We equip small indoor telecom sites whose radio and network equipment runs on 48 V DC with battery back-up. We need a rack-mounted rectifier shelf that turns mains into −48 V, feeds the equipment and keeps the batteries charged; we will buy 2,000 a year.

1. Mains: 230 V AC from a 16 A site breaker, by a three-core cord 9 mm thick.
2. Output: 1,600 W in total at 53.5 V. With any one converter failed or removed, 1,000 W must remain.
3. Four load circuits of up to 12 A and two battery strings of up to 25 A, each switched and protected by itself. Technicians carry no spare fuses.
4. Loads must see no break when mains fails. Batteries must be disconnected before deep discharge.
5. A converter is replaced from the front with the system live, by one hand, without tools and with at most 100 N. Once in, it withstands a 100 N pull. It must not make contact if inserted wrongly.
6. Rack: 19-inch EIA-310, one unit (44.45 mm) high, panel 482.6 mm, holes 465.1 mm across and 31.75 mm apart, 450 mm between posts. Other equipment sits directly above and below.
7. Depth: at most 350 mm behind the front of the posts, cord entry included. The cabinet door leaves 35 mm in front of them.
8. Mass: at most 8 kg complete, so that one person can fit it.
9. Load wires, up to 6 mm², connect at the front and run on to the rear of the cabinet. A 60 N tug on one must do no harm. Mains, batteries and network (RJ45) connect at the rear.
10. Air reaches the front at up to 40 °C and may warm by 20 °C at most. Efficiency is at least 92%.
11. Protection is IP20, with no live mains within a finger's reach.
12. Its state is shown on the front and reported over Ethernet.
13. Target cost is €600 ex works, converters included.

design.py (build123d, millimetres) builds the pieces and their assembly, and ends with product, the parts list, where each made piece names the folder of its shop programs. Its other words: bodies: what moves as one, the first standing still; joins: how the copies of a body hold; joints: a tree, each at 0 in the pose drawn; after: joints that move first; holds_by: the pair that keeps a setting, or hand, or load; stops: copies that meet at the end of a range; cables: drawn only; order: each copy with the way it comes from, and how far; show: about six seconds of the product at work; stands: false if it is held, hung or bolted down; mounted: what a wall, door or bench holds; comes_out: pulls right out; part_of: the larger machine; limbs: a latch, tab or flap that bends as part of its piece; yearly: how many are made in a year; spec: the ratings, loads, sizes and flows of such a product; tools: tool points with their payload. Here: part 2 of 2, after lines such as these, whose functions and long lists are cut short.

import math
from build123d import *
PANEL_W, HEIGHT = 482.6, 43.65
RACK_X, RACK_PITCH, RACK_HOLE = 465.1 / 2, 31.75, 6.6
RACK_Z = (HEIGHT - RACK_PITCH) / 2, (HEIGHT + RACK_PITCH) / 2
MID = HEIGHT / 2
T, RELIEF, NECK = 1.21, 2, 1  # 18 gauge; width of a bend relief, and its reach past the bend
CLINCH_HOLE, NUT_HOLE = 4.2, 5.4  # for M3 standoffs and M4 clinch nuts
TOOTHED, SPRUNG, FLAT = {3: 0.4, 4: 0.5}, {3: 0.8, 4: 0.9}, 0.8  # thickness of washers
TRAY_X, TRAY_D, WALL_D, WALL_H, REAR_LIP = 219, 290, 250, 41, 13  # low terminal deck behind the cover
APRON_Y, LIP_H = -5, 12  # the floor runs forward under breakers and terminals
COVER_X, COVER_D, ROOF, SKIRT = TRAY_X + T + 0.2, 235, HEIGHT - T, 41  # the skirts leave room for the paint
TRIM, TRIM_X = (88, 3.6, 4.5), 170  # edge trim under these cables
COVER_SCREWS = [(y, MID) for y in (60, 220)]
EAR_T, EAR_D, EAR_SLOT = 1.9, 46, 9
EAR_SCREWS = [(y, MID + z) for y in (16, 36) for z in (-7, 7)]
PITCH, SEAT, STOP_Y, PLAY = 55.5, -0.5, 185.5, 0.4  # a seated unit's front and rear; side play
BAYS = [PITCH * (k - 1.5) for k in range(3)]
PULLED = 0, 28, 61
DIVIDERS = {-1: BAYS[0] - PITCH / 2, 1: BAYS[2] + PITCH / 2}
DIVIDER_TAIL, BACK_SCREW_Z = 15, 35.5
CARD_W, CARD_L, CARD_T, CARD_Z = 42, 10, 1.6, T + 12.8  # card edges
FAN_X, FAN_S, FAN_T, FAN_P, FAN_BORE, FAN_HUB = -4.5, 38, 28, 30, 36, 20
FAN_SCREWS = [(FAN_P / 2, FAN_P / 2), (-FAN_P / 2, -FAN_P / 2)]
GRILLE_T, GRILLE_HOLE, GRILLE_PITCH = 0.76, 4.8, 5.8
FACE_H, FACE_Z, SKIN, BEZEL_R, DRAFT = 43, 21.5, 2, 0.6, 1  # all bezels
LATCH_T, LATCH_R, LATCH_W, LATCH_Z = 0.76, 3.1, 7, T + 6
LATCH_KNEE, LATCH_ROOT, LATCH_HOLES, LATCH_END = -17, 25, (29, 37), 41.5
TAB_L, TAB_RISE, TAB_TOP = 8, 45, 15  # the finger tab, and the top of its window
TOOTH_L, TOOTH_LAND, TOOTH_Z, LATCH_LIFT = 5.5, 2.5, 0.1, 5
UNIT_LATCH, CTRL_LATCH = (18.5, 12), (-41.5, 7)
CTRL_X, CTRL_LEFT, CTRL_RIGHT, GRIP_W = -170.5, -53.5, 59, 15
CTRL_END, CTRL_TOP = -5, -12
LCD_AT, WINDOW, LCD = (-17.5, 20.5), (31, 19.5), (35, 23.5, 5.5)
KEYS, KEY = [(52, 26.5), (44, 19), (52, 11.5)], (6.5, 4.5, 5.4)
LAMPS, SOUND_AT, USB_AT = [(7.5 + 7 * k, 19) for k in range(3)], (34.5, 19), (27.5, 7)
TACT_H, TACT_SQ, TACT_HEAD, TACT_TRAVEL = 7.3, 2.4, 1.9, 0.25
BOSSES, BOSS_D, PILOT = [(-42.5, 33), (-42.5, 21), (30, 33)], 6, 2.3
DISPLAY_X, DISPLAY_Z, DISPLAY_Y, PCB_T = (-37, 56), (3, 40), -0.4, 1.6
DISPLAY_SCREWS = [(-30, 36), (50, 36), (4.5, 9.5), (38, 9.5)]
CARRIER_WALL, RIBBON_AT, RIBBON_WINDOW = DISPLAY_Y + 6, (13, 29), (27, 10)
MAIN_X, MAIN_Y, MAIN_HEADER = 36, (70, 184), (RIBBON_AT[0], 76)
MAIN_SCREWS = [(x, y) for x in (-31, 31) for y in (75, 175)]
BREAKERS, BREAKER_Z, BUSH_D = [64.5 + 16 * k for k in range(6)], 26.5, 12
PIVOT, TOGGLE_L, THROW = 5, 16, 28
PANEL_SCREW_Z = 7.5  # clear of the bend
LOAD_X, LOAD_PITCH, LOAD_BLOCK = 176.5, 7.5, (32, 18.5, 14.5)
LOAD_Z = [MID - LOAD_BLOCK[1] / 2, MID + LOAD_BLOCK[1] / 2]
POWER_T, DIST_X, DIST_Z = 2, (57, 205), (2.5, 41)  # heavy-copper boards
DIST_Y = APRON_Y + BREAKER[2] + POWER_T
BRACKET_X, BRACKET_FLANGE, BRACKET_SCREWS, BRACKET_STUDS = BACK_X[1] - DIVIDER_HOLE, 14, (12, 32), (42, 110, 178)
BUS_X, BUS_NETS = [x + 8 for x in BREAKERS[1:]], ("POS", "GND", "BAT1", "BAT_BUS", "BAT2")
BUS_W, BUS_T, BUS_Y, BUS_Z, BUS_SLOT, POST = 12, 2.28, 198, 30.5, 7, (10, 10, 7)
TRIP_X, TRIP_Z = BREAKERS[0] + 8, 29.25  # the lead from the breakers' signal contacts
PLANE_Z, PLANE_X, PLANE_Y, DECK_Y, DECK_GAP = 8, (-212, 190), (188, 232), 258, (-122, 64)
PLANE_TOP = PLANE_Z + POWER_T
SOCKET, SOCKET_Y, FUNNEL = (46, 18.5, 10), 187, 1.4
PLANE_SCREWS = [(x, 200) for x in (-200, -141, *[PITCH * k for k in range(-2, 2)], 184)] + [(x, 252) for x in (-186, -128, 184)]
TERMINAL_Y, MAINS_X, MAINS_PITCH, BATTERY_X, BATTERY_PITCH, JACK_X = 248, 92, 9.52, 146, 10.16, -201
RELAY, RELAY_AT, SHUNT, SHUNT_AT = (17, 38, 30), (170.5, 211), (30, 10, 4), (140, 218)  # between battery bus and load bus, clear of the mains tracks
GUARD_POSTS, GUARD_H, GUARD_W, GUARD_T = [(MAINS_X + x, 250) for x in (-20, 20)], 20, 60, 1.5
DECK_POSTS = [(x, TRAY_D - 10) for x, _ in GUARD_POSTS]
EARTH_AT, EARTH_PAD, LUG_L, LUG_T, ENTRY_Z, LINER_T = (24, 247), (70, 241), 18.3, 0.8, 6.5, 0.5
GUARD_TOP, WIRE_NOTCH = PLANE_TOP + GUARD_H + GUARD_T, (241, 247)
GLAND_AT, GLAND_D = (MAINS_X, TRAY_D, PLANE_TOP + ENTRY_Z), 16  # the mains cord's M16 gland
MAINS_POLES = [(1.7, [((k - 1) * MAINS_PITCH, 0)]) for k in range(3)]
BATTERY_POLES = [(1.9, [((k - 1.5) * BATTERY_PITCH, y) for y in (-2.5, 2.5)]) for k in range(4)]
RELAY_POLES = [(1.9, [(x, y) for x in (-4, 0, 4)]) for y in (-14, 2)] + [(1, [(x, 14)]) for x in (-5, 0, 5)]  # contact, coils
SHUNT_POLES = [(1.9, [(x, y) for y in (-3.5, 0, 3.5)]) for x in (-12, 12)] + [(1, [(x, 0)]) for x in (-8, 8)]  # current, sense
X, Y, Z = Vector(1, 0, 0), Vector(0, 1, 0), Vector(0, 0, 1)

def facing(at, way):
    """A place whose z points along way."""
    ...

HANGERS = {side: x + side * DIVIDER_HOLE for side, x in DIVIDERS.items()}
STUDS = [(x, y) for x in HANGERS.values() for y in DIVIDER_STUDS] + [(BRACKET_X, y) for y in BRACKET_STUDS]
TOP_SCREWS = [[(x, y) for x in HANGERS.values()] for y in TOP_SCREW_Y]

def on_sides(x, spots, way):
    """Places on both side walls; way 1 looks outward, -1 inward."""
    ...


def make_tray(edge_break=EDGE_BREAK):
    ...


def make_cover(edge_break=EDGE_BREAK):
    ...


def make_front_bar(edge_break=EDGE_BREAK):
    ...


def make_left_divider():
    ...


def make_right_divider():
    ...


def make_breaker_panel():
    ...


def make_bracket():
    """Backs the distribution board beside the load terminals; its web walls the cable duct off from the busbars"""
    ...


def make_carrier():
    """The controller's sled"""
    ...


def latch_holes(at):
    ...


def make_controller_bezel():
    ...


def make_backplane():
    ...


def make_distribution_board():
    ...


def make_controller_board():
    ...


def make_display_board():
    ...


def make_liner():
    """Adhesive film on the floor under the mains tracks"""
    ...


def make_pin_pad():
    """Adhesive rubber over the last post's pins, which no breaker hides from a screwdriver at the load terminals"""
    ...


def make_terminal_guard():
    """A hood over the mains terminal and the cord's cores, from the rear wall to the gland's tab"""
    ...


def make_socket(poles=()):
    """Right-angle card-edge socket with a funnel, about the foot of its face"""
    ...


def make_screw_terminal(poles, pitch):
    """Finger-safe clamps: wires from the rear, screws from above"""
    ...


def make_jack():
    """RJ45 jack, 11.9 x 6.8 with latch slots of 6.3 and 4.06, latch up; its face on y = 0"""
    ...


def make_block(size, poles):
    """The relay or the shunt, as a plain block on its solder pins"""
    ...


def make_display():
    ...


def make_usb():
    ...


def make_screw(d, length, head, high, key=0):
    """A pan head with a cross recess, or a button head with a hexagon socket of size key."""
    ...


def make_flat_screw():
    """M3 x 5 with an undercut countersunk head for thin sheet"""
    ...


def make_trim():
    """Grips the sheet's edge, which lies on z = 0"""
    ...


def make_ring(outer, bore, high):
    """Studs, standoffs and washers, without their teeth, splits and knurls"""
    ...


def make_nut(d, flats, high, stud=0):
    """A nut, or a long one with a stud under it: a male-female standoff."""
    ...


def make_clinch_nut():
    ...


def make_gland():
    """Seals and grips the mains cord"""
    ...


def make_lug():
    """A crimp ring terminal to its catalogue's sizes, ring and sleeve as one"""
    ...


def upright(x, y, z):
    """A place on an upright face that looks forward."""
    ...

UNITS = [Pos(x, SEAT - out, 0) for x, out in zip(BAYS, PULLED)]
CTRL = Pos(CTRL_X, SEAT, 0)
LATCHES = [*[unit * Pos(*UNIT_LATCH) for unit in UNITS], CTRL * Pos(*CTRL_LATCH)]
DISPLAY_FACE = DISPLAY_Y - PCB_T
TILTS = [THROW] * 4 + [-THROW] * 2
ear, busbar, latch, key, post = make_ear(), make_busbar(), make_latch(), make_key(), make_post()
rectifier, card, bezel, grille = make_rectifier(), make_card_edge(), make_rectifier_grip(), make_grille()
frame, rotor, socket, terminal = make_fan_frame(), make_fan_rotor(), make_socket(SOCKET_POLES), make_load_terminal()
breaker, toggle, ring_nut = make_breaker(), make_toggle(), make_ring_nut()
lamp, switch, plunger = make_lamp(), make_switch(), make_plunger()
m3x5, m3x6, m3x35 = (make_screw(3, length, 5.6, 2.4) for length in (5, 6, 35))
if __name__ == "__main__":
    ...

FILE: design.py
    tapping, clinch_nut, spring_washer = make_screw(2.9, 9.5, 5.5, 2.4), make_clinch_nut(), make_ring(7.6, 4.1, SPRUNG[4])
    m4x6, m4x10, m5x12 = make_screw(4, 6, 7.6, 2.2, 2.5), make_screw(4, 10, 7.6, 2.2, 2.5), make_screw(5, 12, 9.5, 3.7)
    flat_screw, toothed_m3, toothed_m4 = make_flat_screw(), make_ring(6, 3.2, TOOTHED[3]), make_ring(8, 4.3, TOOTHED[4])

    short, middle, tall = (make_ring(CLINCH_HOLE, 3, high) for high in (6, PLANE_Z, 12))
    stud, nut, guard_post = make_ring(3, 0, 8), make_nut(3, 5.5, 2.4), make_nut(3, 5.5, GUARD_H, 6)
    fans = [unit * upright(FAN_X, GRILLE_T + FAN_T, FACE_Z) for unit in UNITS]
    grilles = [unit * upright(FAN_X, GRILLE_T, FACE_Z) for unit in UNITS]
    keys, lamps = ([CTRL * upright(x, DISPLAY_FACE, z) for x, z in spots] for spots in (KEYS, LAMPS))
    joints = [facing((x, DIST_Y + POST[2] + BUS_T, BUS_Z), Y) for x in BUS_X], [Pos(x, BUS_Y, PLANE_TOP + POST[2] + BUS_T) for x in BUS_X]
    toggles = [upright(x, APRON_Y - PIVOT, BREAKER_Z) * Rot(tilt, 0, 0) for x, tilt in zip(BREAKERS, TILTS)]
    assembly = Compound(children=[
        Location() * make_tray(),  # Tray-1
        Location() * make_cover(),  # Cover-1
        *[Location((side * TRAY_X, 0, MID), (0, 90 - 90 * side, 0)) * ear for side in (-1, 1)],  # Ear
        Location() * make_front_bar(),  # Front bar-1
        Pos(DIVIDERS[-1], 0, 0) * make_left_divider(),  # Left divider-1
        Pos(DIVIDERS[1], 0, 0) * make_right_divider(),  # Right divider-1
        Pos(BRACKET_X, 0, 0) * make_bracket(),  # Bracket-1
        *[Pos(*p) * stud for p in STUDS],  # Floor stud
        *[Pos(*p, 2 * T) * nut for p in STUDS],  # Floor nut
        *[place * clinch_nut for place in on_sides(TRAY_X - T, EAR_SCREWS, -1)],  # Ear nut
        *[place * toothed_m4 for place in on_sides(TRAY_X + EAR_T, EAR_SCREWS, 1)],  # Ear washer
        *[place * m4x6 for place in on_sides(TRAY_X + EAR_T + TOOTHED[4], EAR_SCREWS, 1)],  # Ear screw
        *[place * toothed_m3 for place in on_sides(COVER_X, COVER_SCREWS, 1)],  # Cover washer
        *[place * m3x5 for place in on_sides(COVER_X + TOOTHED[3], COVER_SCREWS, 1)],  # Cover screw
        *[facing((x, COVER_D, BACK_SCREW_Z), Y) * m3x6 for x in HANGERS.values()],  # Rear screw
        *[Pos(*p, HEIGHT) * flat_screw for p in TOP_SCREWS[0]],  # Bar screw
        *[Pos(*p, HEIGHT) * flat_screw for p in TOP_SCREWS[1]],  # Roof screw
        *[Pos(x, TRAY_D - T / 2, REAR_LIP) * make_trim() for x in (-TRIM_X, TRIM_X)],  # Edge trim
        *[upright(x, y, z) * m5x12 for x in (-RACK_X, RACK_X) for y, z in zip((0, -T), RACK_Z)],  # Rack screw
        Pos(0, 0, T) * make_liner(),  # Liner-1
        Pos(0, 0, PLANE_Z) * make_backplane(),  # Backplane-1
        *[Pos(*p) * middle for p in PLANE_SCREWS + GUARD_POSTS],  # Backplane standoff
        *[Pos(*p, PLANE_TOP) * m3x6 for p in PLANE_SCREWS],  # Backplane screw
        *[Pos(x, SOCKET_Y, PLANE_TOP) * socket for x in BAYS],  # Rectifier socket
        Pos(CTRL_X, SOCKET_Y, PLANE_TOP) * make_socket(),  # Controller socket-1
        Pos(MAINS_X, TERMINAL_Y, PLANE_TOP) * make_screw_terminal(MAINS_POLES, MAINS_PITCH),  # Mains terminal-1
        Pos(BATTERY_X, TERMINAL_Y, PLANE_TOP) * make_screw_terminal(BATTERY_POLES, BATTERY_PITCH),  # Battery terminal-1
        Pos(JACK_X, DECK_Y, PLANE_TOP) * make_jack(),  # Network jack-1
        Pos(*RELAY_AT, PLANE_TOP) * make_block(RELAY, RELAY_POLES),  # Relay-1
        Pos(*SHUNT_AT, PLANE_TOP) * make_block(SHUNT, SHUNT_POLES),  # Shunt-1
        *[Pos(*p) * make_ring(CLINCH_HOLE, 3, PLANE_TOP) for p in DECK_POSTS],  # Deck standoff
        *[Pos(*p, PLANE_TOP) * guard_post for p in GUARD_POSTS + DECK_POSTS],  # Guard standoff
        Pos(MAINS_X, 0, 0) * make_terminal_guard(),  # Terminal guard-1
        *[Pos(*p, GUARD_TOP) * m3x6 for p in GUARD_POSTS + DECK_POSTS],  # Guard screw
        Pos(*EARTH_AT) * make_ring(4, 0, 12),  # Earth stud-1
        Pos(*EARTH_AT, T) * toothed_m4,  # Toothed washer-1
        Pos(*EARTH_AT, T + TOOTHED[4]) * make_lug(),  # Earth lug-1
        Pos(*EARTH_AT, T + TOOTHED[4] + LUG_T) * spring_washer,  # Earth washer-1
        Pos(*EARTH_AT, T + TOOTHED[4] + LUG_T + SPRUNG[4]) * make_nut(4, 7, 3.2),  # Earth nut-1

        Location(GLAND_AT, (-90, 0, 0)) * make_gland(),  # Cord gland-1
        Pos(0, -T, 0) * upright(*GLAND_AT) * make_nut(GLAND_D, 22, 5),  # Gland nut-1
        Location() * make_breaker_panel(),  # Breaker panel-1
        *[upright(x, APRON_Y - T, PANEL_SCREW_Z) * toothed_m3 for x in BREAKERS],  # Panel washer
        *[upright(x, APRON_Y - T - TOOTHED[3], PANEL_SCREW_Z) * m3x6 for x in BREAKERS],  # Panel screw
        *[upright(x, APRON_Y, BREAKER_Z) * breaker for x in BREAKERS[:4]],  # Load breaker
        *[upright(x, APRON_Y, BREAKER_Z) * breaker for x in BREAKERS[4:]],  # Battery breaker
        *[place * toggle for place in toggles[:4]],  # Load toggle
        *[place * toggle for place in toggles[4:]],  # Battery toggle
        *[upright(x, APRON_Y - T, BREAKER_Z) * ring_nut for x in BREAKERS],  # Ring nut
        upright(0, DIST_Y, 0) * make_distribution_board(),  # Distribution board-1
        *[upright(BRACKET_X, DIST_Y - POWER_T, z) * m3x6 for z in BRACKET_SCREWS],  # Bracket screw
        *[upright(LOAD_X, DIST_Y - POWER_T, z) * terminal for z in LOAD_Z],  # Load terminal
        *[Location((x, DIST_Y, BUS_Z), (-90, 0, 0)) * post for x in BUS_X],  # Front post
        upright(BUS_X[-1], DIST_Y - POWER_T, BUS_Z) * make_pin_pad(),  # Pin pad-1
        *[Pos(x, BUS_Y, PLANE_TOP) * post for x in BUS_X],  # Rear post
        *[Pos(x, 0, 0) * busbar for x in BUS_X],  # Busbar
        *[place * make_ring(9, 4.3, FLAT) for place in joints[0] + joints[1]],  # Flat washer
        *[place * Pos(0, 0, FLAT) * spring_washer for place in joints[0] + joints[1]],  # Busbar washer
        *[place * Pos(0, 0, FLAT + SPRUNG[4]) * m4x10 for place in joints[0]],  # Front post screw
        *[place * Pos(0, 0, FLAT + SPRUNG[4]) * m4x10 for place in joints[1]],  # Rear post screw
        *[unit * rectifier for unit in UNITS],  # Rectifier
        *[unit * card for unit in UNITS],  # Card edge
        *[unit * bezel for unit in UNITS],  # Rectifier grip
        *[place * frame for place in fans],  # Fan
        *[place * rotor for place in fans],  # Fan rotor
        *[place * grille for place in grilles],  # Grille
        *[place * Pos(*p, GRILLE_T) * make_ring(6.2, 3.1, SPRUNG[3]) for place in grilles for p in FAN_SCREWS],  # Grille washer
        *[place * Pos(*p, GRILLE_T + SPRUNG[3]) * m3x35 for place in grilles for p in FAN_SCREWS],  # Fan screw
        *[place * latch for place in LATCHES],  # Latch
        *[unit * facing((*p, LATCH_Z), -Z) * m3x6 for unit in UNITS for p in latch_holes(UNIT_LATCH)],  # Latch screw
        CTRL * make_carrier(),  # Carrier-1
        CTRL * make_controller_bezel(),  # Controller bezel-1
        *[CTRL * facing((x, CARRIER_WALL, z), Y) * tapping for x, z in BOSSES],  # Bezel screw
        *[CTRL * Pos(*p, T) * short for p in latch_holes(CTRL_LATCH)],  # Latch standoff
        *[CTRL * Pos(*p, LATCH_Z + LATCH_T) * m3x5 for p in latch_holes(CTRL_LATCH)],  # Carrier screw
        CTRL * Pos(0, 0, CARD_Z - CARD_T / 2) * make_controller_board(),  # Controller board-1
        *[CTRL * Pos(*p, T) * tall for p in MAIN_SCREWS],  # Controller standoff
        *[CTRL * Pos(*p, CARD_Z + CARD_T / 2) * m3x6 for p in MAIN_SCREWS],  # Controller screw
        CTRL * upright(0, DISPLAY_Y, 0) * make_display_board(),  # Display board-1

        *[CTRL * upright(x, CARRIER_WALL, z) * short for x, z in DISPLAY_SCREWS],  # Display standoff
        *[CTRL * upright(x, DISPLAY_FACE, z) * m3x6 for x, z in DISPLAY_SCREWS],  # Display screw
        CTRL * upright(LCD_AT[0], DISPLAY_FACE, LCD_AT[1]) * make_display(),  # Display-1
        CTRL * upright(USB_AT[0], DISPLAY_FACE, USB_AT[1]) * make_usb(),  # USB socket-1
        lamps[0] * lamp,  # Green lamp-1
        lamps[1] * lamp,  # Yellow lamp-1
        lamps[2] * lamp,  # Red lamp-1
        *[place * switch for place in keys],  # Switch
        *[place * plunger for place in keys],  # Switch plunger
        *[place * Pos(0, 0, TACT_H - TACT_HEAD) * key for place in keys],  # Key
    ])


def copies(name, *numbers):
    """copies("Ear", 2): both ears; copies("Ear", 2, 2): the second only."""
    first, last = numbers if len(numbers) == 2 else (1, *numbers)
    return [f"{name}-{k}" for k in range(first, last + 1)]


def made(name, material, finish, **more):
    return {name: {"folder": name.lower().replace(" ", "_"), "material": material, "finish": finish, **more}}


def bought(name, finish, material, grams, *threads):
    return {"bought": name, "finish": finish, "material": material, "grams": grams, **({"threads": list(threads)} if threads else {})}


def thread(d, pitch, start, end, male=False):
    return {"male": male, "d": d, "pitch": pitch, "from": start, "to": end}


def lead(body, d, finish, *through):
    return {"d": d, "finish": finish, "through": [[body, list(at), list(way)] for at, way in through]}


def put(names, way=None, travel=60):
    return {"put": names, **({"from": list(way), "travel": travel} if way else {})}


def group(name, *steps):
    return {"group": name, "steps": list(steps)}


STEEL, GALVANISED, BLACK, PLASTIC = "steel DC01", "galvanised steel DX51D", "#1e1e20 paint", "#222225 plastic"
RECTIFIER = "sealed rectifier module, 230 V AC to 53.5 V 11.2 A 600 W, with input fuse and isolated serial port"
FAN = "fan 38 x 28 12 V 5 W 18 CFM 300 Pa"
TACT = "tactile switch 6 x 6 x 7.3, square head, 1.6 N"
LOAD_BREAKER, BATTERY_BREAKER = (f"hydraulic-magnetic toggle breaker, 1 pole, 80 V DC {amps} A, {kind} contact, solder pins" for amps, kind in ((15, "trip-alarm"), (30, "auxiliary")))
BUSH = thread(BUSH_D, 1, [0, 0, 0], [0, 0, PIVOT + 1], True)
THREE = 1, 2, 3
TOGGLES = copies("Load toggle", 4) + copies("Battery toggle", 2)
CASES = copies("Load breaker", 4) + copies("Battery breaker", 2)
LIGHTS = ["Green lamp-1", "Yellow lamp-1", "Red lamp-1"]
ON_BACKPLANE = [*copies("Rectifier socket", 3), "Controller socket-1", "Mains terminal-1", "Battery terminal-1", "Network jack-1", "Relay-1", "Shunt-1", *copies("Rear post", 5)]
ON_DISPLAY = ["Display-1", "USB socket-1", *LIGHTS, *copies("Switch", 3)]
ON_CARRIER = copies("Latch standoff", 2) + copies("Controller standoff", 4)
ON_FLOOR = [*copies("Floor stud", len(STUDS)), *copies("Backplane standoff", len(PLANE_SCREWS + GUARD_POSTS)), *copies("Deck standoff", 2), "Earth stud-1"]
SLIDES = [*[(f"rectifier {k}", out) for k, out in zip(THREE, PULLED)], ("controller", 0)]


def breaker_steps(k):
    """The hole and the ring nut follow the slant of the toggle."""
    slant = Y.rotate(Axis.X, TILTS[k]) * (TOGGLE_L + 6)
    return [{"put": [CASES[k], TOGGLES[k]], "path": [[0, PIVOT + 1.5, 0], list(slant)]}, {"put": [f"Ring nut-{k + 1}"], "path": [[0, -PIVOT, 0], list(-slant)]}]


def rectifier_steps(k):
    return [group(f"rectifier {k}", put([f"Rectifier-{k}", f"Card edge-{k}"]), put([f"Fan-{k}", f"Fan rotor-{k}"], -Y), put([f"Grille-{k}"], -Y),
                  *[put(copies(name, 2 * k - 1, 2 * k), -Y) for name in ("Grille washer", "Fan screw")],
                  put([f"Latch-{k}"], -Z), put(copies("Latch screw", 2 * k - 1, 2 * k), -Z), put([f"Rectifier grip-{k}"], -Y)),
            put([f"@rectifier {k}"], -Y, 220)]


product = {
    "name": "48 V 1U rectifier shelf",
    "yearly": 2000,
    "pieces": {
        **made("Tray", STEEL, BLACK), **made("Cover", STEEL, "#6f736b paint"), **made("Ear", STEEL, BLACK), **made("Front bar", STEEL, "zinc steel"),
        **made("Left divider", GALVANISED, "zinc steel"), **made("Right divider", GALVANISED, "zinc steel"),
        **made("Carrier", GALVANISED, "zinc steel"), **made("Bracket", STEEL, BLACK), **made("Breaker panel", STEEL, BLACK),
        **made("Grille", STEEL, "blackened steel"), **made("Busbar", "copper", "tin"), **made("Latch", "stainless spring steel 301", "blackened steel", flexible=True),
        **made("Rectifier grip", "PC-ABS V0", PLASTIC), **made("Controller bezel", "PC-ABS V0", PLASTIC), **made("Key", "PC-ABS V0", "white plastic"),
        **made("Liner", "PC V0", "black plastic"), **made("Terminal guard", "PC V0", "clear"), **made("Pin pad", "rubber CR", "black rubber"),
        **made("Backplane", "FR4", "green"), **made("Distribution board", "FR4", "black"), **made("Controller board", "FR4", "green"), **made("Display board", "FR4", "black"),
        "Rectifier": bought(RECTIFIER, "aluminium", "aluminium", 640,
                            *[thread(3, 0.5, [FAN_X + u, GRILLE_T + FAN_T, FACE_Z + v], [FAN_X + u, GRILLE_T + FAN_T + 8, FACE_Z + v]) for u, v in FAN_SCREWS],
                            *[thread(3, 0.5, [*p, LATCH_Z + LATCH_T], [*p, LATCH_Z + LATCH_T + 7]) for p in latch_holes(UNIT_LATCH)]),
        "Card edge": bought(RECTIFIER, "gold", "FR4", 2),
        "Fan": bought(FAN, "black plastic", "PBT-GF30 V0", 30), "Fan rotor": bought(FAN, "black plastic", "PBT-GF30 V0", 15),
        "Load breaker": bought(LOAD_BREAKER, "black plastic", "PA6-GF30 V0", 28, BUSH), "Load toggle": bought(LOAD_BREAKER, "#0c0c0c plastic", "PA6-GF30 V0", 1),
        "Battery breaker": bought(BATTERY_BREAKER, "black plastic", "PA6-GF30 V0", 28, BUSH), "Battery toggle": bought(BATTERY_BREAKER, "#0c0c0c plastic", "PA6-GF30 V0", 1),
        "Ring nut": bought("slotted ring nut M12 x 1", "blackened steel", "brass", 1.3, thread(BUSH_D, 1, [0, 0, 0], [0, 0, 2.5])),
        "Load terminal": bought("spring terminal block, 4 poles, pcb 7.5 mm, 6 mm2, 41 A", "#62c070 plastic", "PA6 V0", 14),
        "Mains terminal": bought("terminal block, 3 poles, pcb 9.52 mm, 4 mm2, 500 V 32 A", "#62c070 plastic", "PA6 V0", 12),
        "Battery terminal": bought("terminal block, 4 poles, pcb 10.16 mm, 10 mm2, 57 A", "#62c070 plastic", "PA6 V0", 24),
        "Rectifier socket": bought("card-edge power socket, right angle, 250 V 25 A, earth first, signals last", "black plastic", "PBT-GF30 V0", 12),
        "Controller socket": bought("card-edge socket, right angle, 2 x 16 at 2.54", "black plastic", "PBT-GF30 V0", 9),
        "Network jack": bought("RJ45 jack with magnetics, shielded, latch up", "nickel", "brass", 5),
        "Relay": bought("latching relay, 1 pole, 60 V DC 60 A, two coils, solder pins", "black plastic", "PBT-GF30 V0", 45),
        "Shunt": bought("four-wire shunt 0.5 mOhm 3 W, solder pins", "tin", "copper", 10),
        **{name: bought("solder terminal M4, 85 A", "tin", "brass", 5, thread(4, 0.7, [0, 0, 0], [0, 0, POST[2]])) for name in ("Front post", "Rear post")},
        "Display": bought("backlit LCD display, 4 lines of 16, 3.3 V 0.1 W", "#4fa6d2 plastic", "glass", 6),
        "USB socket": bought("USB mini-B socket, upright", "nickel", "brass", 1),
        **{f"{colour} lamp": bought(f"LED 3 mm {colour.lower()} on a spacer", f"{colour.lower()} plastic", "epoxy", 0.2) for colour in ("Green", "Yellow", "Red")},
        "Switch": bought(TACT, "black plastic", "PA6", 0.25), "Switch plunger": bought(TACT, "grey plastic", "acetal (POM)", 0.05),
        "Guard standoff": bought("male-female hexagon standoff M3 x 20 + 6", "nickel", "brass", 4.5, thread(3, 0.5, [0, 0, 0], [0, 0, -6], True), thread(3, 0.5, [0, 0, GUARD_H], [0, 0, GUARD_H - 6])),
        **{f"{name} washer": bought("toothed lock washer DIN 6798 A4.3", "zinc steel", "spring steel", 0.2) for name in ("Toothed", "Ear")},
        **{f"{name} washer": bought("toothed lock washer DIN 6798 A3.2", finish, "spring steel", 0.06) for name, finish in (("Cover", "zinc steel"), ("Panel", "blackened steel"))},
        **{f"{name} screw": bought("countersunk screw M3 x 5, undercut head, cross recess", "zinc steel", "steel", 0.3, thread(3, 0.5, [0, 0, -1], [0, 0, -5], True)) for name in ("Bar", "Roof")},
        "Edge trim": bought("clip-on edge trim for 1.2 mm sheet, 88 long", "black plastic", "PA6 V0", 1.2), "Flat washer": {"bought": "ISO7089 M4"},
        "Grille washer": bought("spring lock washer M3, DIN 127 B", "blackened steel", "spring steel", 0.1),
        **{f"{name} washer": bought("spring lock washer M4, DIN 127 B", "zinc steel", "spring steel", 0.2) for name in ("Earth", "Busbar")},
        "Earth lug": bought("earthing lug for an M4 stud, 2.5 mm2", "tin", "copper", 0.8),
        "Cord gland": {"bought": "GLAND M16", "finish": "black plastic"}, "Ear nut": {"bought": "CLINCH M4"},
        "Gland nut": bought("gland locknut M16 x 1.5, nylon", "black plastic", "PA6", 1.3, thread(GLAND_D, 1.5, [0, 0, 0], [0, 0, 5])),
        "Earth stud": {"bought": "STUD M4x12"}, "Earth nut": {"bought": "ISO4032 M4"}, "Floor stud": {"bought": "STUD M3x8"}, "Floor nut": {"bought": "ISO4032 M3"},
        "Backplane standoff": {"bought": "STANDOFF M3x8"}, "Deck standoff": {"bought": "STANDOFF M3x10"}, "Controller standoff": {"bought": "STANDOFF M3x12"},
        "Latch standoff": {"bought": "STANDOFF M3x6"}, "Display standoff": {"bought": "STANDOFF M3x6"},
        **{f"{name} screw": {"bought": "ISO7045 M3x6"} for name in ("Rear", "Backplane", "Guard", "Latch", "Controller", "Display")},
        **{f"{name} screw": {"bought": "ISO7045 M3x6", "finish": "blackened steel"} for name in ("Panel", "Bracket")},
        **{f"{name} post screw": {"bought": "ISO7380 M4x10"} for name in ("Front", "Rear")},
        **{f"{name} screw": {"bought": "ISO7045 M3x5"} for name in ("Cover", "Carrier")},
        "Fan screw": {"bought": "ISO7045 M3x35", "finish": "blackened steel"}, "Bezel screw": {"bought": "TAPPING 2.9x9.5"},
        "Ear screw": {"bought": "ISO7380 M4x6"}, "Rack screw": {"bought": "ISO7045 M5x12", "finish": "blackened steel"},
    },
    "bodies": {
        "shelf": ["Tray-1"],
        **{f"rectifier {k}": [*[f"{name}-{k}" for name in ("Rectifier", "Card edge", "Rectifier grip", "Fan", "Grille", "Latch")],
                              *[copy for name in ("Grille washer", "Fan screw", "Latch screw") for copy in copies(name, 2 * k - 1, 2 * k)]] for k in THREE},
        "controller": ["Carrier-1", "Controller bezel-1", "Controller board-1", "Display board-1", "Latch-4", *ON_CARRIER, *ON_DISPLAY, *copies("Bezel screw", 3),
                       *copies("Carrier screw", 2), *copies("Controller screw", 4), *copies("Display standoff", 4), *copies("Display screw", 4)],
        **{f"fan {k}": [f"Fan rotor-{k}"] for k in THREE},
        **{f"key {k}": [f"Key-{k}", f"Switch plunger-{k}"] for k in THREE},
        **{f"breaker {k}": [name] for k, name in enumerate(TOGGLES, 1)},
    },
    "joins": [
        *[[name, "Tray-1", "press"] for name in ON_FLOOR + copies("Ear nut", 8)], *[[name, "Carrier-1", "press"] for name in ON_CARRIER + copies("Display standoff", 4)],
        *[[name, "Backplane-1", "solder"] for name in ON_BACKPLANE], *[[name, "Display board-1", "solder"] for name in ON_DISPLAY],
        *[[name, "Distribution board-1", "solder"] for name in CASES + copies("Load terminal", 2) + copies("Front post", 5)],
        *[[f"Rectifier grip-{k}", f"Rectifier-{k}", "snap"] for k in THREE], *[[f"Key-{k}", f"Switch plunger-{k}", "press"] for k in THREE],
        ["Liner-1", "Tray-1", "glue"], ["Pin pad-1", "Distribution board-1", "glue"], *[[name, "Tray-1", "clamp"] for name in copies("Edge trim", 2)],
    ],
    "joints": [
        *[{"name": name, "type": "slide", "on": "shelf", "moves": name, "at": [x, 0, MID], "axis": [0, -1, 0], "range": [-out, 200 - out], "comes_out": True,
           "after": {f"latch {k}": LATCH_LIFT}} for k, ((name, out), x) in enumerate(zip(SLIDES, [*BAYS, CTRL_X]), 1)],
        *[{"name": f"fan {k}", "type": "hinge", "on": f"rectifier {k}", "moves": f"fan {k}", "at": [x + FAN_X, SEAT - out + FAN_T / 2, FACE_Z], "axis": [0, 1, 0]} for k, x, out in zip(THREE, BAYS, PULLED)],
        *[{"name": f"key {k}", "type": "slide", "on": "controller", "moves": f"key {k}", "at": [CTRL_X + x, CTRL_TOP, z], "axis": [0, 1, 0], "range": [0, TACT_TRAVEL]} for k, (x, z) in zip(THREE, KEYS)],
        *[{"name": f"breaker {k}", "type": "hinge", "on": "shelf", "moves": f"breaker {k}", "at": [x, APRON_Y - PIVOT, BREAKER_Z], "axis": [-tilt / THROW, 0, 0], "range": [0, 2 * THROW],
           "holds_by": [name, case]} for k, (x, tilt, name, case) in enumerate(zip(BREAKERS, TILTS, TOGGLES, CASES), 1)],
    ],
    "limbs": [{"name": f"latch {k}", "of": f"Latch-{k}", "box": [[-LATCH_W, LATCH_KNEE - 2 * TAB_L, -1], [LATCH_W + 2, LATCH_ROOT, TAB_TOP]],
               "at": list((place * Pos(0, LATCH_ROOT, LATCH_Z + LATCH_T / 2)).position), "axis": [-1, 0, 0], "range": [0, LATCH_LIFT]} for k, place in enumerate(LATCHES, 1)],
    "stops": [{"joint": name, "at": -out, "between": [unit, "Tray-1"]} for (name, out), unit in zip(SLIDES, [*copies("Rectifier", 3), "Carrier-1"])],
    "cables": [
        lead("controller", 5, "grey plastic", ((CTRL_X + RIBBON_AT[0], SEAT + DISPLAY_Y, RIBBON_AT[1]), Y), ((CTRL_X + RIBBON_AT[0], MAIN_HEADER[1] - 16, 34), Y),
             ((CTRL_X + MAIN_HEADER[0], SEAT + MAIN_HEADER[1], CARD_Z + CARD_T / 2), -Z)),
        # The earth wire, soldered into the backplane
        lead("shelf", 3.4, "#9db82a plastic", ((*EARTH_PAD, PLANE_Z), -Z), *[((x, y, T + TOOTHED[4] + 2), -X) for x, y in ((DECK_GAP[1], sum(WIRE_NOTCH) / 2), (EARTH_AT[0] + LUG_L, EARTH_AT[1]))]),
        lead("shelf", 2.5, "grey plastic", ((TRIP_X, DIST_Y + 7, TRIP_Z), Y), ((TRIP_X, BUS_Y - 20, TRIP_Z), Y), ((TRIP_X, BUS_Y, PLANE_TOP + 7), -Z)),
        *[lead(f"rectifier {k}", 2, "red plastic", ((x + FAN_X, SEAT - out + FAN_T, FACE_Z - 8), Y), ((x + FAN_X, SEAT - out + FAN_T + 15, FACE_Z - FAN_BORE / 2), -Z))
          for k, x, out in zip(THREE, BAYS, PULLED)],
    ],

    "order": [
        put(["Tray-1"]), put(ON_FLOOR, -Z), put(copies("Ear nut", 4), X), put(copies("Ear nut", 5, 8), -X),  # these are clinched before the tray is coated
        put(["Liner-1", *copies("Edge trim", 2)], Z), put(["Cord gland-1"], Y), put(["Gland nut-1"], -Y, 15),
        *[put([f"{name}-1"], Z) for name in ("Toothed washer", "Earth lug", "Earth washer", "Earth nut")],
        group("backplane", put(["Backplane-1"]), put(ON_BACKPLANE, Z)), put(["@backplane"], Z),
        put(copies("Backplane screw", len(PLANE_SCREWS)) + copies("Guard standoff", 4), Z),
        put(["Left divider-1", "Right divider-1", "Bracket-1"], Z), put(copies("Floor nut", len(STUDS)), Z, 15),
        # Posts and terminals are soldered while both sides of the board are free; the breakers' pins follow, from the rear
        group("distribution board", put(["Distribution board-1"]), put(copies("Front post", 5), Y), put(["Load terminal-1"], -Y), put(["Load terminal-2", "Pin pad-1"], -Y)),
        group("distribution", put(["Breaker panel-1"]), *[step for k in range(6) for step in breaker_steps(k)], put(["@distribution board"], Y)),
        put(["@distribution"], Z), put(copies("Panel washer", 6), -Y), put(copies("Panel screw", 6) + copies("Bracket screw", 2), -Y),
        put(copies("Busbar", 5), Z), *[put(copies(name, 5), Y, 20) for name in ("Flat washer", "Busbar washer", "Front post screw")],
        *[put(copies(name, 6, 10), Z) for name in ("Flat washer", "Busbar washer")], put(copies("Rear post screw", 5), Z),
        put(["Cover-1"], Z), put(copies("Rear screw", 2), Y), put(["Terminal guard-1"], Z), put(copies("Guard screw", 4) + copies("Roof screw", 2), Z),
        *[step for k, way in ((1, -X), (2, X)) for step in (put([f"Ear-{k}"], way), *[put(copies(f"Ear {kind}", 4 * k - 3, 4 * k) + copies(f"Cover {kind}", 2 * k - 1, 2 * k), way) for kind in ("washer", "screw")])],
        put(["Front bar-1"], Z), put(copies("Bar screw", 2), Z), put(copies("Rack screw", 4), -Y),  # the rack screws go in on site, into the rack's own posts
        group("display", put(["Display board-1"]), put(ON_DISPLAY + copies("Switch plunger", 3), -Y), put(copies("Key", 3), -Y)),
        group("controller", put(["Carrier-1"]), put(ON_CARRIER, -Z), put(copies("Display standoff", 4), Y), put(["Latch-4"], -X), put(copies("Carrier screw", 2), Z),
              put(["@display"], -Y), put(copies("Display screw", 4), -Y), put(["Controller bezel-1"], -Y), put(copies("Bezel screw", 3), Y, 20),
              put(["Controller board-1"], Z), put(copies("Controller screw", 4), Z)),
        put(["@controller"], -Y, 220),
        *[step for k in THREE for step in rectifier_steps(k)],
    ],
    "show": [
        {"move": {"latch 2": LATCH_LIFT, "latch 3": LATCH_LIFT}, "seconds": 0.3},
        {"move": {"rectifier 2": -PULLED[1], "rectifier 3": -PULLED[2]}, "seconds": 1},
        {"move": {"latch 2": 0, "latch 3": 0}, "seconds": 0.2},
        {"light": True, "move": {f"breaker {k}": 2 * THROW for k in range(1, 5)}, "seconds": 0.8},
        {"move": {"key 2": TACT_TRAVEL, **{f"fan {k}": 1080 for k in THREE}}, "seconds": 1, "steady": True},
        {"move": {"key 2": 0, "latch 1": LATCH_LIFT}, "seconds": 0.3},
        {"move": {"rectifier 1": 150}, "seconds": 1.3},
        {"move": {"rectifier 1": 0}, "seconds": 1.1},
        {"move": {"latch 1": 0}, "seconds": 0.2},
    ],
    "stands": False,
    "mounted": copies("Ear", 2) + copies("Rack screw", 4),
    "part_of": "19-inch rack",
    "spec": {
        "size": [PANEL_W, None, None], "volts": 230, "watts": 1800, "ip": 20,  # mains in, DC out
        "mates": [["Ear-1", "rack 19 1U"], ["Network jack-1", "RJ45 jack"]],  # case and ears are 1U; only the front bar's face stands 12 above them
        "swap": {"pull": [0, -1, 0], "grip": "Rectifier grip-1", "release": "latch 1", "tools": False},
        "air": {"in": [0, -1, 0], "watts": 156, "rise": 20},
        "amps": {name: amps for name, amps in zip(copies("Busbar", 5), (60, 60, 30, 60, 30))},
    },
}
